I'd like us to do a motorised wooden marble run: something that sits on a desk or shelf and runs by itself while people watch. The buyers are teenagers and adults who like building things. They put it together themselves, by hand and without glue. I'm planning on 4,000 a year. It has to stand on a shelf 420 mm wide and 360 mm deep, with 380 mm of headroom, and weigh under 2 kg so one person can carry it to the table.

It should run on a dozen 10 mm steel balls, because that's the size we already sell as spares. Raise them at least 250 mm, and be able to lift 20 a minute. From the top I want at least three different ways down, with the balls shared out on their own so that no way stands empty. One of them should pass something else that moves. Only one motor, please, for everything. People must be able to see the lifting works from the front. It should go for an hour without anyone having to help a ball along.

Power is four AA cells at most, with a switch you can reach without taking anything apart. If someone jams it with a finger, nothing may get hot. We're a small laser-cutting shop working in sheet wood, with no moulds and nobody to assemble kits. Bear in mind that our laser can't cut a closed hole narrower than 2.8 mm; anything finer has to go on our router.

## Design

## What the balls and the shelf ask for

A 10 mm steel ball weighs 4.1 g (0.52 cm³ × 7.8), or 0.04 N. The loads in use are therefore tiny. The hard cases are a stalled motor, the buyer's thumbs during assembly, and a ball that arrives at the wrong moment.

The base is 380 × 320 mm. Everything is sheet wood, pressed together, so round running surfaces and lengthwise shoulders have to come from flat pieces.

## Getting a ball up with flat pieces

| Choice | Option | Outcome |
|---|---|---|
| Lift | Bucket chain | 250 mm of lift needs a loop over 500 mm long: at 20 mm pitch, more than 25 links, each with a joint that must run free. Loses |
| | Screw | A helix built from 4 mm layers needs about 63 discs for 250 mm. Loses |
| | **Wheel with pockets** | One turning part; a 281 mm pocket circle fits the headroom |
| Carrying the wheel | Central axle | One 4 mm journal with 0.4 mm play lets the rim wander 0.4/4 × 156 = 16 mm. Two bearings 60 mm apart cut that to 1 mm, but the rear one falls among the masts of the ball switch. Loses |
| | **Open ring on gears** | Guided close to its rim, and the gears are the show |
| Sharing the balls | Fixed wedge | Leaves it to chance. Loses |
| | Driven gate | Needs another gear train. Loses |
| | **Rockers** | Each ball tips the way over for the next |

## A ring without an axle

The toothed ring is 313 mm across, with 162 teeth inside and 183 outside. Three 51-tooth planets and three 32-tooth idlers on fixed centres carry it, and a hollow 60-tooth sun floats between the planets. Two openwork carriers stand 5 mm apart, so the 4 mm gears have 0.5 mm of play on each side.

The gearmotor gives 80 rpm. Through 17/35 and 11/183 the ring turns at 2.34 rpm. The 11-tooth pinion has its profile shifted out by 0.4 module, because below 14 teeth, at this 22.5° pressure angle, the ring's tooth tips would foul the roots of a plain one. The ring's outer teeth are shifted in to match. The ring hangs about 0.6 mm low in its gears, so the pinion stands 0.45 mm further out.

Seven balls on the rising side ask 7 × 0.04 N × 89 mm mean lever = 25 N mm. With 35 N mm allowed for friction that makes 60 at the ring, or 60/34.25 = 1.75 N mm at the motor. A third of the motor's stall torque is 37 N mm. That leaves 35 for the globe's drive, or 35 × 35/17 × 70/11 = 459 N mm at the globe before losses; the globe's friction is still to be measured. The ring's torque doesn't limit the speed; picking up the balls does.

## Picking up a ball without shearing it

Fourteen 14 mm holes in a pocket ring pass the foot of a 3.2° trough. The first ball lies on a 25° lip and rolls into a hole until it meets a boss on the toothed ring. Its centre is then 1 mm behind the pocket ring, so it leans back on a fixed guard all the way up, and tips out where the guard ends.

Pockets move at 34 mm/s, and the guard begins 14 mm past the centreline, so a late ball has about 0.4 s to settle. At twice the speed it would have half that. The guard starts as a curved ramp. A stray ball in the 11 mm bay behind the pocket ring is pushed up it by the next one, and rolls back.

## Three ways down

The ball drops through a sloping tray on to a rocker, which swings 25° each way about a 3 mm pin. Most of the rocker lies above the pin, so it stays where the ball left it. The second rocker splits one exit of the first, so the tracks get a half, a quarter and a quarter.

Balls ride on two rail edges 7 mm apart, between guards 15 mm apart. At bends, a slot in a level deck widens from 2 to 8 mm, and the ball sinks 2 mm as it goes round. The slot widens fastest at first, so that the ball sinks evenly; with straight tapers it would begin at a fall of only 1.2°. Two drop tubes use up spare height. Their 12.5 mm rings stand 1.8 mm to left and right in turn, which leaves an 8.9 mm straight path: a 10 mm ball has to zigzag, and slows.

## A globe from the same motor

The motor's rear shaft end drives a turning globe, whose rim takes balls in six long bays and pushes them to an outlet. The first gear of this drive and the globe's input lie 33 mm out of line over a 73 mm run, so a straight shaft can't reach it. A shaft with two universal joints, their forks in phase, does. The globe turns at 6.1 rpm.

## Pieces and how they are cut

| Pieces | Material | Process | What it asks of the shape |
|---|---|---|---|
| Base, carriers, guards, towers, rails, decks, globe, rockers, trough, housing | 4 mm birch plywood | Laser | One thickness, square cuts; tabs 0.08 mm tight with 0.4 mm lead-ins |
| Ring, gears, pinions | Same | Laser | Teeth thinned 0.17 mm for backlash; waxed |
| Axles, spacers, pins | Same | Laser | Flat strips; discs pressed on them make round journals, shoulders set the spacing |
| Ornamental slits (1.2 mm), arrow holes (1.1 mm) | Same | Routed | Below the laser's 2.8 mm limit |
| Gearmotor, cell box, balls, rocker pins | – | Bought | Peg hole and clamp; pocket and lead outlet |

Where a plate must go over several tabs at once, many mortises have 0.9 mm spring leaves, freed by hair cuts that open into the mortise. Sheet thickness varies, so the widths of laps and mortises are cut to each batch's measured sheet.

## Bought parts

- A 120:1 hobby gearmotor with two shaft ends.
- A switched box for four AA cells with a built-in resettable fuse, 0.25 A hold and 0.5 A trip. That lies between the motor's running current and its stall current of about 1 A.
- Twelve 10 mm balls and two 3 × 24 mm steel pins.

## Building it

1. Press braces, battery kerbs and globe pivot into the base, and set the crown wheel on the pivot.
2. Build the motor cradle and the jointed shaft, with its two bearing plates, on the bench and press them in; add cell box, trough and bay wall.
3. Build the wheel between its carriers and press it in. Slide the drive axle in from the front.
4. Lay the globe's outlet track. Add globe, drop tubes, towers and decks, then the tracks between them, each pinned together first.
5. Add the rocker switch with the tracks that leave it, then tray and battery cover. Run one ball, then the rest.

## Check against the brief

- **Shelf and headroom:** met; 380 × 320 mm, 341 mm high at the guard's horns.
- **Under 2 kg:** to be tested; estimated at 1.45 kg. The base is a lattice, as a solid one alone would weigh 0.33 kg.
- **250 mm lift:** met; about 278 mm from lip to tray.
- **20 balls a minute:** to be tested. 14 × 2.34 = 33 at rated speed, with an estimated 28 on fresh cells and 21 on 1.2 V cells. Motor gears of 16/36 teeth would give just under 20 on those; 17/35 fit the same centres and turn the ring 17/35 × 36/16 = 1.09 times as fast. That rate, and the pick-up at this speed, must be tested.
- **Three ways down, shared:** met by layout; the rockers' action is to be tested.
- **Second moving thing, one motor:** met; one track runs into the globe, which the lift's motor turns.
- **Works visible from the front:** met, through the openwork carrier.
- **Four AA cells, reachable switch:** met; the switch is 15 mm from the base's right edge, outside the cover.
- **Nothing hot when jammed:** to be tested with the fuse. So is the ring's thin outer rim, which takes 111 N mm × 35/17 / 9.35 mm = 24 N at a stall.
- **By hand, no glue:** no joint needs glue; hand forces are to be tested on thick and thin sheet.
- **An hour without help:** to be tested. Above a friction of about 0.5 a stray ball can wedge against the bay wall, so ramp and wall must be waxed and rusty balls kept out. The bend decks are level, and a slow ball on the globe's track may come to rest there. Their slot therefore lets it sink evenly: 2 mm over the 31 mm of the bend is 3.7°, against the trough's 3.2°. The 4 mm of deck before the slot have no fall; a ball drops 0.3 mm on to them from the rails. This is to be tested with balls set down at rest. One that stops on the level part has nothing to start it; if that happens in use, a shallow groove that widens to the slot's 2 mm must be routed there. The slot itself can't reach the rails, as this wood alone joins the deck's two sides.
- **4,000 a year:** not shown. Each kit has 71 × 7 = 497 routed arrow holes alone; laser and router hours per kit must be worked out before release, and the arrows made of fewer holes if the router can't keep up.

design.py (build123d, millimetres) builds the pieces and their assembly, and ends with product, the parts list, where each made piece names the folder of its shop programs. Its other words: bodies: what moves as one, the first standing still; joins: how the copies of a body hold; joints: a tree, each at 0 in the pose drawn; lifts_off: kept on by its weight, or free to be pulled out; loose: taken away before the rest moves; flexible: thin and springy; rattles: tumbles in a closed room; stops: copies that meet at the end of a range; loops: pins that close a linkage; couples: gears, screws, belts and cables; cables: drawn only; order: each copy with the way it comes from, and how far; show: about six seconds of the product at work; comes_out: pulls right out; yearly: how many are made in a year; spec: the ratings, loads, sizes and flows of such a product. Part 1 of 3:

FILE: design.py
"""Motorised marble run: a press-together kit, laser-cut from 4 mm birch plywood."""
from math import acos, atan2, copysign, cos, degrees, dist, pi, radians, sin, sqrt, tan

from build123d import *


# ---- Sheet and fits
T = 4
TIGHT, LIGHT = 0.08, 0.04  # a mortise, and that of a small washer, is this much shorter than its tab
LEAD_IN = 0.4  # on every tab's tip and every lap's mouth
RUN, DISC_RUN = 0.4, 0.6  # a journal, and a fork disc, is this much smaller than its bore; all run waxed
PLAY = 0.5  # between layers that pass each other
LAYER = T + PLAY
TAB, KEY_W, SEAT_W = 6, 8, 10  # a usual tab; an axle where it carries torque; the output axle under its journals
SMALL_BORE, BORE, BIG_BORE, DISC_BORE, PIVOT_BORE = 10, 13, 18, 28, 6
SLIT = 1.2  # ornamental slots; the laser cuts no hole under 2.8, so these and the arrows are routed
HAIR, LEAF = 0.25, 0.9  # a hair cut, and the spring leaf between it and its mortise
SCORE = 0.3  # engraved lines
BALL = 10

# ---- Gears
PRESSURE, THINNED = 22.5, 0.17
MODULE, RING_Z, PLANET_Z, IDLER_Z, SUN_Z = 1.6, 162, 51, 32, 60
RIM_MODULE, RIM_Z, PINION_Z, CROWN_Z = 1.7, 183, 11, 70
SHIFT, STUB = 0.4, 0.85  # in modules: the pinion's profile is shifted out and the ring's in; the pinion's addendum
SAG = 0.6  # the ring hangs this much low in the play of its gears
FINE_MODULE, MOTOR_Z, DRIVE_Z = 1.05, 17, 35

# ---- Wheel; its gears lie in the plane y = 0
HUB_Z = 159.5
RING_TURN = 29.7
PLANET_R, PLANETS = MODULE * (RING_Z - PLANET_Z) / 2, (90, 210, 330)
IDLER_R, IDLERS = MODULE * (RING_Z - IDLER_Z) / 2, (25, 155, 270)
SPOKES, INNER_R, OUTER_R, SPACER_TAB = (-68, 3.5, 50.5), 70.7, 105.5, 6.5
ALL_SPOKES = SPOKES + tuple(180 - a for a in SPOKES)
LUG_R, ARMS, LUGS, PLAQUE_R, PLAQUE_TAB = 37, (90, 234, 306), (18, 162), 14, 3
SECTORS, PIN_RS, PIN_W = 7, (142, 149.4), 3.2
POCKET_R, POCKET_D, POCKET_ANGLE = 140.5, 14, 13.9
ARROW_PITCH, ARROW_HOLE = 2, 1.1
GUARD_Y = 14.5  # the ball leans on the guard, its centre just behind the pocket ring
GUARD_X = 14  # a ball has this far to settle in its pocket before the guard begins
RAMP_H, RAMP_R, RAMP_X, RAMP_TOP = 15, 50, 43, 36  # the guard's lead-in: height of its toe, its radius, its upper end
SOLE = T - HUB_Z
FOOT_TABS, LEFT_FOOT_TABS, BRACE_X, BRACE_TABS, BRACE_LAP = (60, 72), (-100, -62), 80.5, (-11, 9), 6
HATCH_PITCH, HATCH_SLOPE, HATCH_X = 4.05, 52, 111
HUB_RS, PLANET_BAND, IDLER_BAND, WINDOW_RS = (40.3, 44.7), (83.8, 91.3), (100.4, 107.4), (134.5, 150)

# ---- Drive: 80 rpm x 17/35 x 11/183 turns the ring at 2.3 rpm
GEARBOX_W, GEARBOX_T, SHAFT_D, SHAFT_FLAT, SHAFT_OUT, PEG_X = 22.5, 18.8, 5.4, 3.7, 9, 11  # TT gearmotor
DRIVE_ANGLE = -48.6
DRIVE_R = RIM_MODULE * (RIM_Z + PINION_Z) / 2 - SAG * sin(radians(DRIVE_ANGLE))
DRIVE_X, DRIVE_H = DRIVE_R * cos(radians(DRIVE_ANGLE)), HUB_Z + DRIVE_R * sin(radians(DRIVE_ANGLE))
FINE_CENTRES = FINE_MODULE * (MOTOR_Z + DRIVE_Z) / 2
MOTOR_H = T + GEARBOX_W / 2
MOTOR_X = DRIVE_X + sqrt(FINE_CENTRES**2 - (DRIVE_H - MOTOR_H) ** 2)
TAKEOFF_H = MOTOR_H + FINE_CENTRES
CRADLE_Y = T + GEARBOX_T
CRADLE_TOP, CRADLE_END, CRADLE_TABS, CLIP_X, KEEPER_Y = 27.5, 178.5, (124, 143), 150.5, 12
BRACKET_TABS, BEARING_TABS, STAY_X, STAY_TABS = (118, 128), (103, 112), 111.5, (-16,)
BRACKET_LIFT = 3.5  # the depth of its tabs: so far it can be lifted over the bare axle
FORK_L, FORK_HALF = 11, 8.3  # cross to fork disc; axis to the middle of a cheek
STACK_X, STACK_Y, STACK_DISCS = 165, 54, 14

# ---- Globe
GLOBE_X, GLOBE_Y, GLOBE_R, RIBS, RIB_R, NODE_R, NODE_LATITUDE = 95, 213, 48, 6, 44.5, 9, 38
PEDESTAL_DISCS, POLE = 5, 47
CROWN_R, CROWN_TOP = RIM_MODULE * CROWN_Z / 2, (PEDESTAL_DISCS + 2) * T
OUTPUT_H = CROWN_TOP + RIM_MODULE * PINION_Z / 2 - 0.3
RIM_H = CROWN_TOP + POLE
FLOOR_H = RIM_H - LAYER
CAROUSEL_R, BAYS, BAY_W, SPOKE_W = 62, 6, 12, 2.5
TRESTLE_R, TRESTLE_ANGLES, TRESTLE_TABS, TRESTLE_H = 68, (270, 180, 45), (-15, 15), FLOOR_H - 12.5

# ---- Tracks
GAUGE, RAIL_END, RAIL_DEPTH, LAND, LAND_SLOPE = 7, 6, 9, 8, 4
RAIL_START, RAIL_FINISH = 3, 5.7  # a rail's running edge above the towers at its two ends
RAIL_HALF, GUARD_HALF, TRACK_W, SIDE_TAB = (GAUGE + T) / 2, (GAUGE + 3 * T) / 2, GAUGE + 2 * T, 11.5
BEND_R, SET_BACK, FENCE_R, FENCE_ANGLES = 20, 8, 28.5, [15 * k - 82.5 for k in range(6)]
SIDE_H, SIDE_PINS = 19, (0.2, 0.8)
TOWER_TABS, TOWER_BACK, KEY_TAB = (BEND_R - SIDE_TAB, BEND_R + SIDE_TAB), -19, -14.5
TRACK_Y = 38
BENDS = {  # centre, turn in plan, height, right-handed
    "A": (-139, TRACK_Y + BEND_R, 270, 231, True),
    "B": (-139, 248, 180, 180, True),
    "C": (-31, TRACK_Y + BEND_R, 270, 210, True),
    "D": (-71, 195, 90, 167, False),
    "E": (-148, 195, 180, 140, False),
    "F": (-148, 118, 270, 113, False),
    "G": (GLOBE_X - BEND_R, TRACK_Y + BEND_R, 0, 210, False),
}
TUBE_OFFSET, TUBE_D, TUBE_PITCH, RINGS, HEAD_FENCE_R, HEAD_ANGLES = 16, 12.5, 12, 8, 10.5, range(-110, 111, 55)
STAGGER = 1.8  # a tube's rings stand this far to left and right in turn, and so brake the ball
HEAD_DROP = 1.5  # a tube's head lies this far under the rails' seat, one pitch above the top ring: no ball wedges between them
HEAD_SLOT = 8.2  # the slot in the head would be this wide at the tube's axis
FOOT_ARC = 45  # the globe tube's foot follows the rim's bays this far
TUBES = {  # place of the post, heading, lowest ring
    "rear": (-TUBE_OFFSET, BENDS["B"][1] + BEND_R, 0, 47),
    "globe": (GLOBE_X, GLOBE_Y - CAROUSEL_R - TUBE_OFFSET, 90, FLOOR_H + T + BALL + 1),
}
FACE_X, FACE_Y, FACE_TABS, RIB_TABS, RIB_TAB_HS = -152, 22.5, (-8, 14), (12,), (32.5, 89.8, 147.1, 204.4)
RING_BACK = T / 2 + LAYER + PLAY  # where lip and tray begin
LIP_SLOPE, LIP_L, LIP_TAB, LIP_H = 25, 15, 11.5, HUB_Z - SAG - POCKET_R - 6.5  # the ball enters 1 below the pocket's middle
TROUGH_X, TROUGH_SLOPE, TROUGH_END, TROUGH_WALL_H, BAY_Y, BAY_TABS = 7.5, 3.2, 277, 12, 17, (21, 36)
TROUGH_START, TROUGH_H = RING_BACK + LIP_L * cos(radians(LIP_SLOPE)) + 2, LIP_H + LIP_L * sin(radians(LIP_SLOPE)) + 0.7
TROUGH_TABS, TROUGH_FEET = (12, 105, 170, 235), (75, 170, 255)
INLETS, INLET_H, STAND_TABS, END_H = ((-TROUGH_X - T, BENDS["F"][1] - BEND_R), (TROUGH_X + T, GLOBE_Y)), 52, (-8, 8), 38

# ---- Rockers and tray
TILT, ROCKER_KEEL, BLADE_H, ROCKER_KEY_H = 25, 4, 17.5, 7.5
PIN_D, PIN_L, PIN_BORE = 3, 24, 3.3  # ISO 2338 pin
PIVOTS = ((0, 262), (22, 226.5))
STOP = ROCKER_KEEL * cos(radians(TILT))  # pivot to the corner that stops an arm
TIES = [(x + side * 15, z - STOP - RAIL_START) for (x, z), side in ((PIVOTS[0], -1), (PIVOTS[1], -1), (PIVOTS[1], 1))]
TIE_TAB, BAFFLE_H = 8, 12
BAFFLES = [(PIVOTS[1][0] + x, PIVOTS[0][1] - STOP + k * BAFFLE_H / 2) for x, k in ((-8, -1), (8, -1), (8, 1))]
WALL_HALF, WALL_FOOT, WALL_TOP = (TRACK_W + T) / 2, 160, 279
MAST_X, MAST_TABS, MAST_TAB_HS = 12, (-10, 20), (168, 192)
TRAY_H, TRAY_SLOPE, CHEEK_X, CHEEK_TAB_Y, CHEEK_SEAT = 290, 8, 17, 40, WALL_TOP - 3

# ---- Battery box and its housing
BOX_L, BOX_W, BOX_H, BOX_X, BOX_Y = 68, 64, 18.5, 152, 114
LID_L, SWITCH_X, SWITCH_Y = 56, 28, 24
CELL_D, CELL_L, CELL_X, CELL_YS = 14.3, 50.3, -4.4, (-21.9, -7.3, 7.3, 21.9)  # AA cells
KERB_H, KERB_TABS, COVER_RIBS, COVER_TOP = 12, (-14, 14), range(-20, 13, 8), 36
LEAD_D, CLEAT_X, CLEAT_Y, CLEAT_TABS = 1.4, 124, 64, (-7, 7)

# ---- Base
BASE_X, BASE_Y, BASE_FRONT, BASE_STEP, NOTCH_X, NOTCH_Y = (-189, 191), (-33, 287), -4, -120.5, 39.5, 3
BASE_COLUMNS, BASE_ROWS, BAR = 12, 10, 4
FRONT_WINDOWS = ((-116.5, -99), (-95, -66), (-62, -43.5), (43.5, 62), (66, 95), (99, 128), (132, 155), (159, 187))

CUT = Mode.SUBTRACT
UP = Rot(90, 0, 0)  # stands a flat piece on its edge, its face to the front
SHEET, FACE = Plane.XY.offset(-T / 2), Plane.XY.offset(T / 2)


# ---- Sketching tools


def polar(r, angle):
    return r * cos(radians(angle)), r * sin(radians(angle))


def spot(x, y, turn=0, z=0):
    return Location((x, y, z), (0, 0, turn))


def ray(r, angle):
    return spot(*polar(r, angle), angle)


def path(*points):
    """A third number makes the way to that point an arc of this radius, turning left if positive."""
    with BuildLine() as line:
        for a, b in zip(points, points[1:]):
            RadiusArc(a[:2], b[:2], -b[2]) if len(b) == 3 else Line(a[:2], b)
    return line.wire()


def corners(sketch, r):
    """The corners that have room for a fillet of radius r."""
    arms = {}
    for edge in sketch.edges():
        for vertex in edge.vertices():
            way = edge % 0 if (edge @ 0 - Vector(vertex)).length < 0.001 else -(edge % 1)
            arms.setdefault(vertex, []).append((way, edge.length))
    found = []
    for vertex, pair in arms.items():
        angle = pair[0][0].get_angle(pair[-1][0])
        if 15 < angle < 168 and min(length for _, length in pair) * tan(radians(angle / 2)) > 2.2 * r:
            found.append(vertex)
    return found


def outline(*points, r=0):
    face = Face(path(*points, points[0]))
    return face.fillet_2d(r, corners(face, r)) if r else face


def shape(*points, r=0, mode=Mode.ADD):
    add(outline(*points, r=r), mode=mode)


def block(x0, x1, y0, y1, mode=Mode.ADD):
    with Locations(((x0 + x1) / 2, (y0 + y1) / 2)):
        Rectangle(abs(x1 - x0), abs(y1 - y0), mode=mode)


def disc(x, y, d, mode=Mode.ADD):
    with Locations((x, y)):
        Circle(d / 2, mode=mode)


def band(r0, r1, a0, a1, mode=Mode.ADD):
    shape((*polar(r0, a0), -r0), polar(r1, a0), (*polar(r1, a1), r1), polar(r0, a1), mode=mode)


def hoop(r0, r1):
    add(Face(Wire.make_circle(r1), [Wire.make_circle(r0)]))


def tongue(width, root, tip, x=0):
    """A tab along y, with a lead-in at its tip."""
    half, neck = width / 2, tip - copysign(LEAD_IN, tip - root)
    shape((x - half, root), (x + half, root), (x + half, neck), (x + half - LEAD_IN, tip), (x - half + LEAD_IN, tip), (x - half, neck))


def tenons(width, start, end):
    """A bar along y with a lead-in at both ends."""
    for tip in (start, end):
        tongue(width, (start + end) / 2, tip)


def tabs(xs, root=T, length=TAB, way=-1):
    for x in xs:
        tongue(length, root, root + way * T, x)


def mortises(places, length=TAB, turn=0, tight=TIGHT):
    with Locations(*places):
        Rectangle(length - tight, T, rotation=turn, mode=CUT)


def laps(xs, floor, mouth):
    """Slots that grip a crossing sheet."""
    half, neck = (T - TIGHT) / 2, mouth - copysign(LEAD_IN, mouth - floor)
    for x in xs:
        shape((x - half, floor), (x + half, floor), (x + half, neck), (x + half + LEAD_IN, mouth), (x - half - LEAD_IN, mouth), (x - half, neck), mode=CUT)


def sprung_mortises(places, length, ends=(-1, 1)):
    """A hair cut behind each end leaves a leaf that yields to the tab."""
    mortises(places, length)
    with Locations(*places):
        for end in ends:
            back = end * (length / 2 + LEAF)
            block(back, back + end * HAIR, -T / 2 - 0.5, T / 2 + 0.5, CUT)
            block(0, back, -HAIR / 2, HAIR / 2, CUT)  # the beam reaches the hair cut through the leaf's middle


def truss(x0, x1, y0, y1, bays, web=4):
    """Triangular windows between diagonals that run to and fro."""
    pitch = (y1 - y0 + web) / bays
    gap = web / 2 * sqrt(1 + (pitch / (x1 - x0)) ** 2)
    run = (x1 - x0) * (1 - gap / (pitch - web))
    for k in range(bays):
        low, high = y0 + k * pitch, y0 + (k + 1) * pitch - web
        a, b, way = (x0, x1, run) if k % 2 else (x1, x0, -run)
        shape((a, low), (a + way, low), (a, high - gap), mode=CUT)
        shape((b, high), (b - way, high), (b, low + gap), mode=CUT)


def hatch(field, side):
    """Parallel slits across a field of a foot, which rise toward the middle."""
    starts = [Vector(side * (HATCH_X - k * HATCH_PITCH), SOLE) for k in range(-1, 14)]
    lines = [Edge.make_line(start, start + polar(60, 90 + side * (90 - HATCH_SLOPE))) for start in starts]
    slits = [slit for slit in (field & Compound(lines)).edges() if slit.length > 1]
    add([SlotArc(slit, SLIT, mode=Mode.PRIVATE) for slit in slits], mode=CUT)


def teeth(module, count, internal=False, shift=0, addendum=1, mode=Mode.ADD):
    """An involute gear with a tooth on the x axis, or the hole that leaves an internal gear."""
    r = module * count / 2
    base = r * cos(radians(PRESSURE))
    middle = r + shift * module
    root, tip = (r - module, r + 1.25 * module) if internal else (middle - 1.25 * module, middle + addendum * module)
    thickness = module * (pi / 2 + 2 * shift * tan(radians(PRESSURE))) + (THINNED if internal else -THINNED)
    involute = lambda q: tan(acos(min(1, base / q))) - acos(min(1, base / q))
    half = lambda q: degrees(thickness / (2 * r) + involute(r) - involute(q))
    flank = (base if base > root + 0.3 else root, middle, tip)
    up, down = [polar(q, -half(q)) for q in flank], [polar(q, half(q)) for q in flank[::-1]]
    gap = [down[2], polar(root, half(flank[0])), polar(root, 360 / count - half(flank[0])), polar(flank[0], 360 / count - half(flank[0]))]
    tooth = [Edge.make_three_point_arc(*up), Edge.make_line(up[2], down[0]), Edge.make_three_point_arc(*down)]
    tooth += [Edge.make_line(a, b) for a, b in zip(gap, gap[1:]) if dist(a, b) > 0.01]
    add(Face(Wire([edge.rotate(Axis.Z, 360 * k / count) for k in range(count) for edge in tooth])), mode=mode)


def strip(*steps):
    """A pin or axle; each step is its width, start and end."""
    with BuildPart() as pin:
        with BuildSketch(SHEET):
            for step in steps:
                tenons(*step)
        extrude(amount=T)
    return pin.part


# ---- Wheel

AXLES = [ray(PLANET_R, a) for a in PLANETS] + [ray(IDLER_R, a) for a in IDLERS]
SPACERS = [ray(r, a) for r in (INNER_R, OUTER_R) for a in ALL_SPOKES]
HUB_LUGS = [ray(LUG_R, a) for a in ARMS + LUGS]
RING_PINS = [ray(r, 360 * k / SECTORS) for k in range(SECTORS) for r in PIN_RS]
POCKETS = [ray(POCKET_R, 360 * k / SECTORS + side * POCKET_ANGLE) for k in range(SECTORS) for side in (-1, 1)]


UPPER_WINDOWS = [
    ((24, 48.8, -46.3), (32, 42.8), (38, 50.5), (37.3, 53), (45, 62), (48, 62), (59.7, 77), (58.8, 81), (46.3, 88.3)),
    ((36, 39.8, 53.3), (43, 46.8), (45, 46.6), (49, 50.7), (61, 45.8), (48.7, 25.3)),
    ((51, 23.7), (72.3, 22.2), (64.4, 40.5, -30), (61.5, 40.5)),
    ((51.2, 59), (63, 73.5), (69, 73.7), (74.5, 66.7), (64.6, 49, 30), (51.5, 53)),
    ((43.8, 99), (64, 85.8), (65.8, 112.3)),
    ((67, 87.5), (74.5, 93.5), (73.2, 100), (69.5, 115.3, 14)),
    ((39.3, 111.7), (43, 103), (67.5, 117), (51, 113.8, 13), (45, 110.6, -7)),
    ((72, 80), (77.5, 90.7), (93.5, 74), (80, 71.5, 30)),
    ((50.5, 21.3), (74.3, 18), (70.7, 9.3), (64.5, 9), (63, 5.8), (53.5, 5.2)),
    ((74.3, 10), (78, 18.5), (97, 14.2, 30), (100.2, 13), (98, 8.3), (77, 6.8)),
    ((53.8, 1.4), (53.8, -2.6), (63, -0.6), (63, 1.9)),
    ((82, 1.8), (100.7, -4.8, -46.3), (100.5, 1.5), (98, 4), (84, 3.4)),
    ((105.5, 16.3), (116.5, 24.3, 30), (119, 21.3), (126, 19.5), (135.3, 10.3, -12), (112, 9.8), (106.3, 12.6)),
    ((106.7, 1), (106.7, -9), (117.3, -22, -46.3), (119, -9.5), (125, -4, -8), (135.4, 6.4, 12), (113, 5), (110.5, 1.5)),
]
LOWER_WINDOWS = [
    ((30.3, -45), (22.2, -49), (25, -57), (30.8, -57)),
    ((17.8, -50.8), (3, -53.8), (15.5, -70), (21, -68.3), (20.3, -62), (21.5, -59)),
    ((29.8, -60.3), (33.2, -59), (35.8, -66), (32.3, -67.3)),
    ((0, -56), (14.5, -75.5), (0, -72, 32)),
    ((33.5, -70), (38.5, -70), (70.5, -90.2, 46.3), (43.3, -93.8), (41.8, -90.2), (39, -89), (32, -73)),
    ((19, -70.7), (24.5, -71.5), (34.8, -92), (30.5, -93.8), (17.8, -76.5, 32)),
    ((76.7, -93), (45.6, -98), (44.8, -104), (51.7, -123.3), (76, -110, 133.5), (75, -102)),
    ((35, -104.5), (40, -106), (47.8, -124.7), (18, -132.3, -133.5), (31.9, -107, 32)),
]


def carrier_core():
    """What both carriers have: the hub, and a radial bar over each gear."""
    hoop(*HUB_RS)
    with Locations(*HUB_LUGS):
        Circle(7.5)
    with Locations(*[Rot(0, 0, a) for a in PLANETS]):
        block(43, 124.5, -3.2, 3.2)
    with Locations(*AXLES):
        Circle(7.8)
    with Locations(*AXLES[3:]):
        block(-28, 23.5, -3.2, 3.2)


def carrier_mortises():
    mortises(AXLES, T)
    sprung_mortises(HUB_LUGS, T)
    sprung_mortises(SPACERS, SPACER_TAB)


def make_front_carrier():
    with BuildSketch() as half:
        shape((19.5, 38.3, 43), (22, 44), (20.5, 52), (30, 110), (34.8, 113), (36.3, 116), (44, 114.2), (50.5, 117, 8), (77.2, 106, -16),
              (76.3, 99), (78, 94.3, 5), (98, 73.5), (95.5, 69), (110, 24), (114, 26.3), (118, 28.5), (121, 24.3), (126.5, 22.8, 12),
              (126.5, -7.3, -15.3), (121.8, -12, 6), (119, -26.5), (113, -26), (52, -10), (50.7, -5), (47.3, 17.8, 50.5), (40, 15.5))
        shape((0, -50), (29, -40.8, 50), (33, -41.5), (36, -45), (76, -85), (82, -87), (82.3, -91), (78.2, -100, 14), (78.2, -106),
              (83, -113), (83, SOLE), (54, SOLE), (54, -127), (50, -127.6), (0, -137, -137))
        add([outline(*window) for window in UPPER_WINDOWS + LOWER_WINDOWS], mode=CUT)
        band(HUB_RS[1], 50, 29, 59, CUT)
    with BuildPart() as carrier:
        with BuildSketch(SHEET) as web:
            add([half.sketch, half.sketch.mirror(Plane.YZ)])
            with Locations(*AXLES[:3]):
                Circle(43, mode=CUT)
            with Locations(*AXLES[3:]):
                Circle(26.3, mode=CUT)
                hoop(18, 21.3)
            with PolarLocations(0, 3, PLANETS[0]):
                band(*PLANET_BAND, -29.6, 29.6)
            with Locations(*[Rot(0, 0, a) for a in IDLERS]):
                band(*IDLER_BAND, -15.5, 15.5)
            carrier_core()
            block(-2.8, 2.8, -52, -43)
            block(-3.2, 3.2, -133, -IDLER_R)
            shape((-78.2, -106), (-107.3, -144), (-107.3, SOLE), (-78.2, SOLE))
            shape((-88, -142.5), (-73.6, -142.5), (-80.8, -134, 7.3), (-88, -141, 7.3), mode=CUT)
            fillet(corners(web.sketch_local, 1), 1)
            tabs(FOOT_TABS + LEFT_FOOT_TABS, SOLE)
            laps([-BRACE_X], SOLE + BRACE_LAP, SOLE)
            block(BRACE_X - T / 2, 85, SOLE, SOLE + BRACE_LAP, CUT)
            carrier_mortises()
            hatch(outline((57.7, -151), (75, -151), (75, -137), (79.3, -137), (79.3, -112.5), (57.7, -125, -137)), 1)
            hatch(outline((-103.5, -151), (-88, -151), (-91, -139), (-70.5, -139, -10.6), (-73.5, -151), (-57.7, -151),
                          (-57.7, -125), (-79.3, -112.5, -137), (-103.5, -141)), -1)
        extrude(amount=T)
    return carrier.part

def make_rear_carrier():
    with BuildPart() as carrier:
        with BuildSketch(SHEET) as web:
            carrier_core()
            for start, end in ((SPOKES[1], SPOKES[2]), (180 - SPOKES[2], 180 - SPOKES[1]), (-180 - SPOKES[0], SPOKES[0])):
                band(*IDLER_BAND, start, end)
            with Locations(*[Rot(0, 0, a) for a in ALL_SPOKES]):
                block(43, 128, -4.5, 4.5)
                band(127, 130.5, -6, 6)  # shoes that keep the ring in its plane
            fillet(corners(web.sketch_local, 1), 1)
            carrier_mortises()
        extrude(amount=T)
    return carrier.part

def spacer(tab, width, guard=False, arm=False, plaque=False):
    with BuildPart() as piece:
        with BuildSketch(SHEET):
            tenons(tab, -LAYER - T / 2, GUARD_Y - T / 2 if guard else LAYER + T / 2)
            Rectangle(width, 2 * LAYER - T)
            if guard:
                tabs([0], GUARD_Y - T / 2, T, 1)
            if arm:
                block(PLAQUE_R - LUG_R - 3, 0, T / 2 - LAYER, LAYER - T / 2)
            if plaque:
                tabs([PLAQUE_R - LUG_R], T / 2 - LAYER, PLAQUE_TAB)
        extrude(amount=T)
    return piece.part


def make_spacer():
    return spacer(SPACER_TAB, 10)


def make_guard_spacer():
    return spacer(SPACER_TAB, 10, guard=True)


def make_hub_spacer():
    return spacer(T, 7, arm=True)


def make_plaque_arm():
    return spacer(T, 7, arm=True, plaque=True)


def make_plaque():
    with BuildPart() as plaque:
        with BuildSketch(SHEET):
            RectangleRounded(53.5, 36.5, 3)
            sprung_mortises([ray(PLAQUE_R, a) for a in ARMS], PLAQUE_TAB)
        extrude(amount=T)
    return plaque.part


def make_gear_axle():
    return strip((T, -LAYER - T / 2, LAYER + T / 2))


def make_ring_pin():
    return strip((PIN_W, -T / 2, 1.5 * T))


def washer(d, axle):
    with BuildPart() as piece:
        with BuildSketch(SHEET):
            Circle(d / 2)
            mortises([(0, 0)], axle, tight=LIGHT)
        extrude(amount=T)
    return piece.part


def make_journal():  # lets a round bore run on a square axle; one keeps the globe on
    return washer(BORE - RUN, T)


def make_small_journal():  # one caps the disc stack
    return washer(SMALL_BORE - RUN, T)


def make_large_journal():
    return washer(BIG_BORE - RUN, SEAT_W)


def make_toothed_ring():
    with BuildSketch() as windows:
        band(*WINDOW_RS, 2, POCKET_ANGLE - 0.6)
        band(*WINDOW_RS, 0.6 - POCKET_ANGLE, -2)
        fillet(windows.vertices().sort_by(Axis.X)[2:4] + windows.vertices().sort_by(Axis.X)[-2:], 5)
        band(*WINDOW_RS, POCKET_ANGLE + 0.6, 360 / SECTORS - POCKET_ANGLE - 0.6)
        with Locations(*POCKETS[:3]):
            disc(-1.2, 0, 9.2, CUT)  # the boss that a ball stops against
            block(-8, -2, -3.4, 3.4, CUT)
        fillet(corners(windows.sketch, 1.2), 1.2)
    with BuildPart() as ring:
        with BuildSketch(SHEET):
            teeth(RIM_MODULE, RIM_Z, shift=-SHIFT)
            teeth(MODULE, RING_Z, internal=True, mode=CUT)
            with PolarLocations(0, SECTORS):
                add(windows.sketch, mode=CUT)
            sprung_mortises(RING_PINS[::2], PIN_W)
            sprung_mortises(RING_PINS[1::2], PIN_W, ends=[-1])
        extrude(amount=T)
        with BuildSketch(FACE):  # the drop-shaped slits are engraved
            with PolarLocations(134, SECTORS):
                hoop(0.6, 0.6 + SCORE)
                block(1.2, 3.3, -SCORE / 2, SCORE / 2)
        extrude(amount=-SCORE, mode=CUT)
    return ring.part


def make_pocket_ring():
    # An arrow is a stack of chevrons of holes: each row's place along it, and its holes on either side
    chevrons = {-6: 5, -4: 2, -2: 5, 0: 5, 2: 2, 4: 2, 6: 2, 8: 4, 10: 4}
    arrow = [(k * ARROW_PITCH / 2, (row - abs(k)) * ARROW_PITCH * cos(pi / 6)) for row, n in chevrons.items() for k in range(-n, n + 1)]
    with BuildPart() as ring:
        with BuildSketch(SHEET):
            Circle(146.8)
            with Locations(*POCKETS):
                Circle(POCKET_D / 2 + 2.2)
            with PolarLocations(147, SECTORS):
                RectangleRounded(12.4, 9, 2)
            Circle(131.7, mode=CUT)
            with Locations(*POCKETS):
                Circle(POCKET_D / 2, mode=CUT)
            mortises(RING_PINS, PIN_W)
            with PolarLocations(138.6, SECTORS, 180 / SECTORS):
                with Locations(*arrow):
                    Circle(ARROW_HOLE / 2, mode=CUT)
        extrude(amount=T)
    return ring.part


def make_planet():
    with BuildPart() as planet:
        with BuildSketch(SHEET):
            teeth(MODULE, PLANET_Z)
            Circle(BORE / 2, mode=CUT)
            with PolarLocations(0, 4):
                shape((16, 0, -15), (21.6, -5.6, 5.6), (27.2, 0, 5.6), (9.5, 20.6, 21), (17, 6, -17), mode=CUT)
                shape((12.6, -5.5, 9), (16.7, -9.6, -3), (15, -11.1, -3), (2.3, -12.8, -13), (10.5, -7.5, 12), mode=CUT)
                for r, angle, d in ((32.5, 16.5, 6.8), (31.1, 35, 4.4), (29.4, 50.5, 3.6)):
                    disc(*polar(r, angle), d, CUT)
        extrude(amount=T)
    return planet.part


def make_idler():
    holes = PolarLocations(14.3, 5)
    with BuildPart() as idler:
        with BuildSketch(SHEET):
            teeth(MODULE, IDLER_Z)
            Circle(BORE / 2, mode=CUT)
            with Locations(*holes):
                Circle(4.75, mode=CUT)
            with PolarLocations(17.8, 5, 36):
                Circle(1.5, mode=CUT)
        extrude(amount=T)
        with BuildSketch(FACE):  # the slits round the holes are engraved
            with Locations(*holes):
                hoop(6, 6 + SCORE)
        extrude(amount=-SCORE, mode=CUT)
    return idler.part


def make_sun():
    with BuildPart() as sun:
        with BuildSketch(SHEET):
            teeth(MODULE, SUN_Z)
            Circle(41.5, mode=CUT)
        extrude(amount=T)
    return sun.part


def make_guard():
    """It begins as a ramp: a stray ball in the bay is pushed up it, over the ball in the pocket, and rolls back."""
    roof = RAMP_TOP - HUB_Z
    with BuildPart() as guard:
        with BuildSketch(SHEET) as web:
            band(126, 146.7, -86, 78)
            shape((17.8, 181.3), (26.5, 123.2), (90, 100), (90, 115.8), (33.4, 181.3))
            shape((54, -130), (54, SOLE), (83, SOLE), (83, -112))
            with Locations(*[Rot(0, 0, a) for a in SPOKES]):
                shape((OUTER_R - 5, -4), (128, -22), (128, 22), (OUTER_R - 5, 4))
                shape((111, 2), (122.5, 2), (121.8, 12), (111, 4.5), mode=CUT)
                shape((111, -2), (122.5, -2), (121.8, -12), (111, -4.5), mode=CUT)
            shape((0, SOLE), (GUARD_X, SOLE), (GUARD_X, RAMP_H - HUB_Z), (RAMP_X, roof, RAMP_R), (0, roof + 5), mode=CUT)
            fillet(corners(web.sketch_local, 1), 1)
            tabs(FOOT_TABS, SOLE)
            mortises([ray(OUTER_R, a) for a in SPOKES], T)
            hatch(outline((57.7, -151), (79.3, -151), (79.3, -124), (57.7, -135.5, -147)), 1)
            dashes = [ray(143.7, a) * Rot(0, 0, 90) for a in range(-74, 51, 4)]
            for first, count in ((spot(36.3, 173.3, -49.2), 9), (spot(22.6, 170.5, -81.5), 5)):
                dashes += [first * Pos(8.2 * k, 0) for k in range(count)]
            with Locations(*dashes):
                SlotOverall(6.4, SLIT, mode=CUT)
            with Locations((23.2, 178.3), (29.8, 178.3)):
                SlotOverall(4.4, SLIT, mode=CUT)
        extrude(amount=T)
    return guard.part


def brace(height):
    """Crosses a foot; drawn about the foot's middle plane."""
    with BuildPart() as piece:
        with BuildSketch(SHEET):
            shape((-15, T), (13, T), (13, 8), (5, height), (-6, height), (-15, 9))
            tabs(BRACE_TABS)
            laps([0], T + BRACE_LAP, height)
        extrude(amount=T)
    return piece.part


def make_left_brace():
    return brace(16)


def make_right_brace():
    return brace(19.5)


# ---- Drive; upright plates are drawn in the product's x and z


def make_motor_pinion():
    with BuildSketch() as seat:  # fits the TT gearmotor's shaft with two flats
        Circle((SHAFT_D - TIGHT) / 2)
        Rectangle(SHAFT_FLAT - TIGHT, SHAFT_D, mode=Mode.INTERSECT)
    with BuildPart() as pinion:
        with BuildSketch(SHEET):
            teeth(FINE_MODULE, MOTOR_Z)
            add(seat.sketch, mode=CUT)
        extrude(amount=T)
    return pinion.part


def make_drive_gear():
    with BuildPart() as gear:
        with BuildSketch(SHEET):
            teeth(FINE_MODULE, DRIVE_Z)
            mortises([(0, 0)])
            with PolarLocations(0, 8):
                shape(polar(8.4, -15), polar(14.2, 0), polar(8.4, 15), mode=CUT)
                shape(polar(11.4, 22.5), polar(15.2, 7.5), (*polar(15.2, 37.5), 15.2), mode=CUT)
        extrude(amount=T)
    return gear.part


def pinion(**profile):
    with BuildPart() as gear:
        with BuildSketch(SHEET):
            teeth(RIM_MODULE, PINION_Z, **profile)
            mortises([(0, 0)], KEY_W)
        extrude(amount=T)
    return gear.part


def make_pinion():
    return pinion(shift=SHIFT, addendum=STUB)


def make_drive_axle():
    """Stepped: both journals and the gear are pressed to a shoulder, the pinion to the rear journal."""
    return strip((T, -2 * LAYER - T / 2, 1.5 * T), (TAB, T / 2 - 2 * LAYER, 0), (KEY_W, T / 2 - LAYER, T / 2))


def make_drive_bracket():
    with BuildPart() as bracket:
        with BuildSketch(SHEET):
            shape((DRIVE_X - 9.5, DRIVE_H - 2.4), (107.5, T), (133, T), (133, 18), (DRIVE_X + 8.1, DRIVE_H + 5.5))
            disc(DRIVE_X, DRIVE_H, 19.6)
            for x in BRACKET_TABS:
                tongue(TAB, T, T - BRACKET_LIFT, x)
            disc(DRIVE_X, DRIVE_H, BORE, CUT)
            disc(MOTOR_X, MOTOR_H, 6.5, CUT)
            shape((104.2, 27.3), (105.8, 20.5), (109.3, 21), (109.3, 26), r=0.5, mode=CUT)
            shape((114, 21.8), (122.3, 29), (118.6, 34.6), (114, 27.5, -9.8), r=0.6, mode=CUT)
            shape((116.5, 13.5), (121.7, 14.2), (126.8, 20.6, -5.4), (124, 26.2), (116.5, 19.3), r=0.6, mode=CUT)
            shape((117.3, 11.2), (121.5, 6), (130.3, 6), (130.3, 10.3), (122.5, 11.6, -6), r=0.6, mode=CUT)
        extrude(amount=T)
    return bracket.part


def make_drive_stay():
    """Stands before the bracket and keeps the journal in; drawn in y and z."""
    with BuildPart() as stay:
        with BuildSketch(SHEET):
            shape((-21, T), (-11, T), (-11, 27), (-11 - PLAY, 28), (-11 - PLAY, 41), (-15, 41), (-21, 10))
            tabs(STAY_TABS)
        extrude(amount=T)
    return stay.part


def make_drive_bearing():
    with BuildPart() as bearing:
        with BuildSketch(SHEET):
            block(99.5, 115.5, T, DRIVE_H)
            disc(DRIVE_X, DRIVE_H, 20)
            tabs(BEARING_TABS)
            disc(DRIVE_X, DRIVE_H, BORE, CUT)
        extrude(amount=T)
    return bearing.part


def cradle(rear):
    with BuildPart() as plate:
        with BuildSketch(SHEET):
            shape((119, T), (CRADLE_END, T), (CRADLE_END, CRADLE_TOP - 4), (CRADLE_END - 4, CRADLE_TOP, 4), (119, CRADLE_TOP))
            tabs(CRADLE_TABS)
            tabs([CLIP_X], CRADLE_TOP, T, 1)
            with Locations((CRADLE_END, MOTOR_H)):
                RectangleRounded(58, 16.4, 2, mode=CUT)
            disc(MOTOR_X, MOTOR_H, SMALL_BORE, CUT)
            if rear:
                disc(MOTOR_X, TAKEOFF_H, DISC_BORE + 7)
                disc(MOTOR_X, TAKEOFF_H, DISC_BORE, CUT)
            else:
                disc(MOTOR_X + PEG_X, MOTOR_H, 4.5, CUT)  # for the TT gearmotor's peg
        extrude(amount=T)
    return plate.part


def make_front_cradle():
    return cradle(False)


def make_rear_cradle():
    return cradle(True)


def make_cradle_clip():
    with BuildPart() as clip:
        with BuildSketch(SHEET):
            shape((-5, -6), (5, -6), (5, CRADLE_Y + 5), (-5, CRADLE_Y + 5), r=1)
            mortises([(0, y) for y in (0, KEEPER_Y, CRADLE_Y)], T)
        extrude(amount=T)
    return clip.part


def make_motor_keeper():
    """Pressed through the clip; holds the gearbox down."""
    with BuildPart() as keeper:
        with BuildSketch(SHEET):
            shape((128, T + GEARBOX_W), (CLIP_X + T / 2, T + GEARBOX_W), (CLIP_X + T / 2, 35.5), (149.5, 35.5), (149.5, 37.5),
                  (146, 37.5), (146, 39), (142.5, 39), (142.5, 41), (128, 41))
            block(CLIP_X - 5 - PLAY, CLIP_X - T / 2, T, CRADLE_TOP + T, CUT)
            with Locations((132.5, 34.5), (137.3, 34.5)):
                SlotOverall(7.5, 3, rotation=85, mode=CUT)
        extrude(amount=T)
    return keeper.part


def make_stack_disc():
    with BuildPart() as piece:
        with BuildSketch(SHEET):
            edge = SlotOverall(48, 32).wire()
            with Locations(*[edge @ (k / 44) for k in range(44)]):
                Circle(0.7, mode=CUT)
            mortises([(0, 0)], KEY_W)
            with Locations((-15, 0), (15, 0)):
                Circle(5.5, mode=CUT)
            with GridLocations(12, 18, 2, 2):
                Circle(3.5, mode=CUT)
        extrude(amount=T)
    return piece.part


def make_stack_key():
    return strip((KEY_W, 0, (STACK_DISCS + 1) * T), (T, T, (STACK_DISCS + 2) * T))


# ---- Jointed shaft

TAKEOFF_Y = CRADLE_Y + LAYER
OUTPUT_Y = TUBES["globe"][1] - LAYER
OUTPUT_JOURNALS = (TUBES["globe"][1] + PLAY, GLOBE_Y - TRESTLE_R - PLAY)
CROSSES = (Vector(MOTOR_X, TAKEOFF_Y + 1.5 * T + FORK_L, TAKEOFF_H), Vector(GLOBE_X, OUTPUT_Y - T / 2 - FORK_L, OUTPUT_H))
SHAFT = CROSSES[1] - CROSSES[0]


def make_takeoff_gear():
    with BuildPart() as gear:
        with BuildSketch(SHEET):
            teeth(FINE_MODULE, DRIVE_Z)
            mortises([(-FORK_HALF, 0), (FORK_HALF, 0)], turn=90)
        extrude(amount=T)
    return gear.part


def make_fork_disc():  # also a journal of the takeoff gear, and a layer of the globe's pedestal
    with BuildPart() as piece:
        with BuildSketch(SHEET):
            Circle((DISC_BORE - DISC_RUN) / 2)
            mortises([(0, 0)], KEY_W)
            mortises([(-FORK_HALF, 0), (FORK_HALF, 0)], turn=90)
        extrude(amount=T)
    return piece.part


def cheek(tab):
    with BuildPart() as piece:
        with BuildSketch(SHEET):
            Circle(5)
            block(-5, 5, 0, FORK_L)
            tongue(TAB, FORK_L, FORK_L + tab)
            Circle(PIVOT_BORE / 2, mode=CUT)
        extrude(amount=T)
    return piece.part


def make_cheek():
    return cheek(T)


def make_long_cheek():  # a disc, the takeoff gear and a disc are pressed home on it, face to face
    return cheek(3 * T + 3)


def make_cross():
    with BuildPart() as cross:
        with BuildSketch(SHEET):
            for turn in (0, 90):
                Rectangle(2 * FORK_HALF + T, T, rotation=turn)
                Rectangle(2 * (FORK_HALF - RUN) - T, 7, rotation=turn)
        extrude(amount=T)
    return cross.part


def make_shaft():
    return strip((KEY_W, FORK_L, SHAFT.length - FORK_L), (KEY_W + 4, FORK_L + T, SHAFT.length - FORK_L - T))


def make_output_axle():
    """Stepped: fork disc, journals and pinion are pressed to a shoulder each; the middle step lies between the bearings."""
    return strip((KEY_W, OUTPUT_Y - T / 2, GLOBE_Y - CROWN_R + T / 2), (SEAT_W, OUTPUT_Y + T / 2, GLOBE_Y - CROWN_R - T / 2),
                 (BIG_BORE + 3, OUTPUT_JOURNALS[0] + T / 2, OUTPUT_JOURNALS[1] - T / 2))


def make_globe_pinion():
    return pinion()


# ---- Globe

TRESTLES = [Pos(GLOBE_X, GLOBE_Y) * ray(TRESTLE_R, a) * Rot(0, 0, 90) for a in TRESTLE_ANGLES]


def make_crown_wheel():
    with BuildPart() as crown:
        with BuildSketch(SHEET):
            Circle(CROWN_R + 5)
            Circle(SMALL_BORE / 2, mode=CUT)
            mortises(PolarLocations(NODE_R, RIBS), T)
            with PolarLocations(CROWN_R, CROWN_Z):
                Rectangle(5.6, 3.1, mode=CUT)
            with PolarLocations(36, RIBS, 30):
                RegularPolygon(16, 6, rotation=30, mode=CUT)
        extrude(amount=T)
    return crown.part


def make_globe_pivot():
    """Its shoulder stands above the pedestal, so that journal and cap, pressed home, leave the crown wheel its play."""
    return strip((KEY_W, 0, CROWN_TOP - T + PLAY), (T, T, CROWN_TOP + LAYER))


def make_globe_rib():
    with BuildPart() as rib:
        with BuildSketch(SHEET):
            shape((GLOBE_R - 7, 0, 7 - GLOBE_R), (GLOBE_R, 0), (NODE_R + 4, POLE, GLOBE_R), (NODE_R - T / 2, POLE), (NODE_R - T / 2, POLE - 7))
            tongue(T, 0, -2 * T, RIB_R)
            tabs([NODE_R], POLE, T, 1)
            with Locations(ray(GLOBE_R, NODE_LATITUDE) * Rot(0, 0, -90)):
                block(-NODE_R - 3, NODE_R + 3, -5, PLAY)
                tabs((-NODE_R, NODE_R), PLAY, T, 1)
        extrude(amount=T)
    return rib.part


def make_globe_node():
    with BuildPart() as node:
        with BuildSketch(SHEET):
            RegularPolygon(15, 6)
            Circle(4, mode=CUT)
            mortises(PolarLocations(NODE_R, RIBS), T)
        extrude(amount=T)
    return node.part


def make_globe_rim():
    """Long bays take a ball whenever it falls; the next spoke pushes it over the floor to the outlet."""
    spoke = degrees(SPOKE_W / CAROUSEL_R)
    with BuildSketch() as bay:
        band(CAROUSEL_R - BAY_W / 2, CAROUSEL_R + BAY_W / 2, spoke / 2, 360 / BAYS - spoke / 2)
        fillet(bay.vertices(), 1.5)
    with BuildPart() as rim:
        with BuildSketch(SHEET):
            hoop(GLOBE_R - 9, CAROUSEL_R + 10)
            mortises(PolarLocations(RIB_R, 2 * RIBS), T)
            with PolarLocations(0, BAYS):
                add(bay.sketch, mode=CUT)
            with PolarLocations(50.5, 12, 15):
                SlotOverall(14, 3, rotation=90, mode=CUT)
        extrude(amount=T)
    return rim.part


def make_carousel_floor():
    with BuildPart() as floor:
        with BuildSketch(SHEET):
            hoop(CAROUSEL_R - 9, TRESTLE_R + 6)
            disc(-CAROUSEL_R, 0, TUBE_D, CUT)
            with Locations(*[ray(TRESTLE_R, a) for a in TRESTLE_ANGLES]):
                mortises([(0, y) for y in TRESTLE_TABS], T, 90)
        extrude(amount=T)
    return floor.part


def make_trestle():
    """Carries the floor; the front one is a bearing too, and the left one carries the outlet rails."""
    with BuildPart() as trestle:
        with BuildSketch(SHEET):
            shape((-19, T), (19, T), (18, FLOOR_H), (-18, FLOOR_H))
            tabs(TRESTLE_TABS)
            tabs(TRESTLE_TABS, FLOOR_H, T, 1)
            block(-TRACK_W / 2 - LAYER, TRACK_W / 2 + LAYER, TRESTLE_H, FLOOR_H, CUT)
            laps((-RAIL_HALF, RAIL_HALF), TRESTLE_H - T, TRESTLE_H)
            disc(0, OUTPUT_H, BIG_BORE, CUT)
            shape((-13, 8), (13, 8), (0, OUTPUT_H - 13), mode=CUT)
        extrude(amount=T)
    return trestle.part


# ---- Towers, bends and rails


def tower_plates(key):
    """Where the two plates of a tower stand: under the way in, then under the way out."""
    place = spot(*BENDS[key][:3])
    plates = place * spot(0, SET_BACK), place * spot(-SET_BACK, 0, -90)
    return plates if BENDS[key][4] else plates[::-1]


def bend_ends(key):
    return [(plate * Pos(BEND_R, 0, BENDS[key][3])).position for plate in tower_plates(key)]


def tube_top(key):
    x, y, _, low = TUBES[key]
    return Vector(x, y, low + RINGS * TUBE_PITCH + HEAD_DROP)


TIE_ENDS = [Vector(x, TRACK_Y, z) for x, z in TIES]
RAILS = {
    "top": (TIE_ENDS[0], bend_ends("A")[0]),
    "long": (bend_ends("A")[1], bend_ends("B")[0]),
    "stair": (bend_ends("B")[1], tube_top("rear")),
    "left": (TIE_ENDS[1], bend_ends("C")[0]),
    "steep": (bend_ends("C")[1], bend_ends("D")[0]),
    "link": (bend_ends("D")[1], bend_ends("E")[0]),
    "side": (bend_ends("E")[1], bend_ends("F")[0]),
    "home": (bend_ends("F")[1], Vector(*INLETS[0], INLET_H)),
    "right": (TIE_ENDS[2], bend_ends("G")[0]),
    "globe": (bend_ends("G")[1], tube_top("globe")),
    "outlet": (Vector(GLOBE_X - TRESTLE_R, GLOBE_Y, TRESTLE_H), Vector(*INLETS[1], INLET_H)),
}


GUARDED = ["top", "long", "stair", "steep", "link", "side", "home", "globe", "outlet"]  # the switch walls guard the rocker rails
GENTLE = Vector(1, -tan(radians(LAND_SLOPE)))

def tower(key):
    """Two of these, one upside down, cross to make a tower. A tab ties the leg beside the lap, and lets the deck on only the right way up."""
    top, inner, waist, outer = BENDS[key][3], TOWER_BACK, 23.5, TOWER_TABS[1] + T / 2
    with BuildPart() as plate:
        with BuildSketch(SHEET):
            shape((inner, T), (outer, T), (outer, 10), (waist, 22), (waist, top + T - 22), (outer, top + T - 10), (outer, top), (inner, top))
            for end, way in ((T, -1), (top, 1)):
                tabs(TOWER_TABS, end, T, way)
                laps((BEND_R - RAIL_HALF, BEND_R + RAIL_HALF), end - way * T, end)
            tabs([KEY_TAB], top, T, 1)
            laps([-SET_BACK], (top + T) / 2, top)
            truss(-2, waist - 4, 3 * T, top - 2 * T, round(top / 32))
        extrude(amount=T)
    return plate.part


def make_tower_a():
    return tower("A")


def make_tower_b():
    return tower("B")


def make_tower_c():
    return tower("C")


def make_tower_d():
    return tower("D")

def make_tower_e():
    return tower("E")


def make_tower_f():
    return tower("F")


def make_tower_face():
    top = BENDS["A"][3]
    with BuildPart() as face:
        with BuildSketch(SHEET):
            shape((-11, T), (24, T), (24, top), (-11, top), (-11, 208), (-5, 198), (-5, 30), (-11, 22))
            tabs(FACE_TABS, length=T)
            sprung_mortises([spot(0, z, 90) for z in RIB_TAB_HS], 5)
            for low, high in zip((2,) + RIB_TAB_HS, RIB_TAB_HS + (top + 3,)):
                block(-2, 2, low + 7, high - 7, CUT)
            shape((-9, 8), (-4.5, 8), (-4.5, 26), (-9, 20.5), mode=CUT)
            shape((-9, top - 4), (-4.5, top - 4), (-4.5, 203), (-9, 209.5), mode=CUT)
            truss(5, 21, 8, top - 4, 8, 3)
        extrude(amount=T)
    return face.part


def make_tower_rib():
    top = BENDS["A"][3]
    with BuildPart() as rib:
        with BuildSketch(SHEET):
            block(T / 2, 22, T, top)
            tabs(RIB_TABS)
            with Locations(*[spot(0, z, 90) for z in RIB_TAB_HS]):
                tongue(5, -T / 2, T / 2)
            truss(6, 18, 8, top - 4, 8)
        extrude(amount=T)
    return rib.part


FENCE = [ray(FENCE_R, a) for a in FENCE_ANGLES]


def make_deck():
    """The ball comes in along x and leaves along y; the slot widens, fastest at first, so that it sinks evenly as it goes."""
    edge, back, notch = BEND_R + 15.5, SET_BACK + 5, SET_BACK - RAIL_END
    high, low = [sqrt(BALL**2 / 4 - half**2) for half in (1, 4.1)]  # the ball's centre above the deck, at the slot's two ends
    halves = [sqrt(BALL**2 / 4 - (high + (low - high) * k / 18) ** 2) for k in range(18)]
    outer, inner = [[polar(BEND_R + side * half, 5 * k - 84) for k, half in enumerate(halves)] for side in (1, -1)]
    with BuildPart() as deck:
        with BuildSketch(SHEET):
            shape((-back, -edge), (21, -edge), (edge, -21), (edge, back), (0, back), (-3, -TOWER_BACK + 1), (-back, -TOWER_BACK + 1), r=2)
            block(-back, -notch, -BEND_R - TRACK_W / 2, -BEND_R + TRACK_W / 2, CUT)
            block(BEND_R - TRACK_W / 2, BEND_R + TRACK_W / 2, notch, back, CUT)
            shape(inner[0], *outer, (BEND_R + 4.1, notch), (BEND_R - 4.1, notch), *inner[:0:-1], mode=CUT)
            mortises([(s, SET_BACK) for s in TOWER_TABS], T)
            mortises([(-SET_BACK, -s) for s in (*TOWER_TABS, KEY_TAB)], T, 90)
            mortises(FENCE, T)
        extrude(amount=T)
    return deck.part


def fence_post(aerial):
    with BuildPart() as post:
        with BuildSketch(SHEET):
            shape((-3, 0), (3, 0), (3, 11), (-5.5, 21, 10.2), (-5.5, 16.5), (-3, 12, -5.5))
            tabs([0], 0, T)
            if aerial:
                shape((3, 0), (12, 0), (20, 10), (20, 68), (17.4, 68), (17.4, 56), (12, 15), (7, 9), (3, 9))
        extrude(amount=T)
    return post.part


def make_fence_post():
    return fence_post(False)


def make_aerial_post():
    return fence_post(True)


def span_and_drop(key):
    way = RAILS[key][1] - RAILS[key][0]
    return dist((way.X, way.Y), (0, 0)), way.Z


def running_edge(key):
    """Gentle at both ends, where it crosses its towers; it starts below one deck's face and ends above the next."""
    (span, drop), (head, land) = span_and_drop(key), (13, 5) if key == "outlet" else (RAIL_END, LAND)
    first, last = Vector(-head, RAIL_START), Vector(span + RAIL_END, drop + RAIL_FINISH)
    return first, first + GENTLE * (head + land), last - GENTLE * (RAIL_END + land), last


def along_ramp(key, shares, above=-6.8):
    _, start, end, _ = running_edge(key)
    way = end - start
    return [Location(start + way * share + (0, above), degrees(atan2(way.Y, way.X))) for share in shares]


def ramp_windows(key, above=-6.8):
    _, start, end, _ = running_edge(key)
    count = int((end - start).length // 22)
    for place in along_ramp(key, [(k + 0.5) / count for k in range(count)], above):
        with Locations(place):
            SlotOverall(14, 3, mode=CUT)


def track_pins(key):
    return [Pos(-8, -T), Pos(8, -6)] if key == "outlet" else along_ramp(key, SIDE_PINS)


def rail(key, steps=0):
    (span, drop), (first, start, end, last) = span_and_drop(key), running_edge(key)
    step = (end - start) / max(steps, 1)
    stairs = [start + step * k + tread for k in range(steps) for tread in (Vector(), GENTLE * (step.X - 3))]
    with BuildPart() as piece:
        with BuildSketch(SHEET) as side:
            Polygon(first, *(stairs[1:] or [start]), end, last, (last.X, drop - RAIL_DEPTH), (end.X - 2, drop - RAIL_DEPTH),
                    (start.X - 2, -RAIL_DEPTH), (first.X, -RAIL_DEPTH), align=None)
            if not steps and key != "outlet":
                fillet([side.vertices().sort_by_distance(p)[0] for p in (start, end)], 15)
            laps([0], -T, -RAIL_DEPTH)
            laps([span], drop - T, drop - RAIL_DEPTH)
            if key in GUARDED:
                mortises(track_pins(key), T)
            else:
                ramp_windows(key)
        extrude(amount=T)
    return piece.part


def side_guard(key, head=-RAIL_END):
    """Pinned beside a rail, it keeps a bouncing ball on the track; its ends reach over the decks."""
    (span, drop), (_, start, end, last) = span_and_drop(key), running_edge(key)
    nose = [(head, SIDE_H), (head, LAYER), (RAIL_END, LAYER), (RAIL_END, -RAIL_DEPTH)] if head < 0 else [(head, SIDE_H), (head, -RAIL_DEPTH)]
    with BuildPart() as guard:
        with BuildSketch(SHEET):
            shape(*nose, (span - RAIL_END, drop - RAIL_DEPTH), (span - RAIL_END, drop + LAYER), (last.X, drop + LAYER),
                  (last.X, drop + SIDE_H), (end.X, drop + SIDE_H + 4), (start.X + 6, SIDE_H), r=1)
            mortises(track_pins(key), T)
            ramp_windows(key, 11)
        extrude(amount=T)
    return guard.part


def make_top_rail():
    return rail("top")


def make_long_rail():
    return rail("long")


def make_stair_rail():
    return rail("stair", steps=7)


def make_rocker_rail():
    return rail("left")


def make_steep_rail():
    return rail("steep")


def make_link_rail():
    return rail("link")


def make_home_rail():
    return rail("home")


def make_globe_rail():
    return rail("globe")


def make_outlet_rail():
    return rail("outlet")


def make_top_guard():  # goes on from the switch wall
    return side_guard("top", head=8.5)


def make_long_guard():
    return side_guard("long")


def make_stair_guard():
    return side_guard("stair")


def make_steep_guard():
    return side_guard("steep")


def make_link_guard():
    return side_guard("link")


def make_home_guard():
    return side_guard("home")


def make_globe_guard():
    return side_guard("globe")


def make_outlet_guard():
    """Reaches up to the carousel's floor, and over the trestle and the stand."""
    (span, drop), (first, _, _, last) = span_and_drop("outlet"), running_edge("outlet")
    with BuildPart() as guard:
        with BuildSketch(SHEET):
            block(first.X, last.X, -RAIL_DEPTH - 2, FLOOR_H - TRESTLE_H - PLAY)
            for x, z in ((0, 0), (span, drop)):
                block(x - LAYER + T / 2, x + LAYER - T / 2, -RAIL_DEPTH - 2, z + PLAY, CUT)
            mortises(track_pins("outlet"), T)
        extrude(amount=T)
    return guard.part


def make_track_pin():
    return strip((T, -TRACK_W / 2 - T, TRACK_W / 2 + T))


def tube_post(key):
    low, top = TUBES[key][3], tube_top(key).Z - HEAD_DROP
    with BuildPart() as post:
        with BuildSketch(SHEET):
            block(-SIDE_TAB - T / 2, SIDE_TAB + T / 2, T, top)
            for end, way in ((T, -1), (top, 1)):
                tabs((-SIDE_TAB, SIDE_TAB), end, T, way)
            laps((-RAIL_HALF, RAIL_HALF), tube_top(key).Z - T, top)
            mortises([(0, low + T / 2 + k * TUBE_PITCH) for k in range(RINGS)])
            with Locations(*[(x, low + (k + 1) * TUBE_PITCH) for x in (-8.2, 8.2) for k in range(0, RINGS - 1, 2)]):
                SlotOverall(15, T, rotation=90, mode=CUT)
            if key == "globe":
                disc(0, OUTPUT_H, BIG_BORE, CUT)
            truss(-9, 9, 2 * T, OUTPUT_H - 13 if key == "globe" else low - 6, 1)
        extrude(amount=T)
    return post.part


def make_rear_tube_post():
    return tube_post("rear")


def make_globe_tube_post():
    return tube_post("globe")


def tube_stem():
    block(T / 2, TUBE_OFFSET, -6, 6)
    with Locations(Rot(0, 0, 90)):
        tongue(TAB, -T / 2, T / 2)


def make_tube_ring():
    with BuildPart() as ring:
        with BuildSketch(SHEET):
            disc(TUBE_OFFSET, STAGGER, TUBE_D + 7)
            tube_stem()
            disc(TUBE_OFFSET, STAGGER, TUBE_D, CUT)
        extrude(amount=T)
    return ring.part


def make_tube_foot():
    """Fences the rim's top the way it turns, until a bouncing ball has settled in a bay; there the ball passes under its end."""
    bays = Pos(TUBE_OFFSET + CAROUSEL_R, 0) * Edge.make_circle(CAROUSEL_R, start_angle=180 - FOOT_ARC, end_angle=180)
    with BuildPart() as foot:
        with BuildSketch(SHEET):
            SlotArc(bays, TUBE_D + 7)
            tube_stem()
            SlotArc(bays, TUBE_D, mode=CUT)
        extrude(amount=T)
    return foot.part
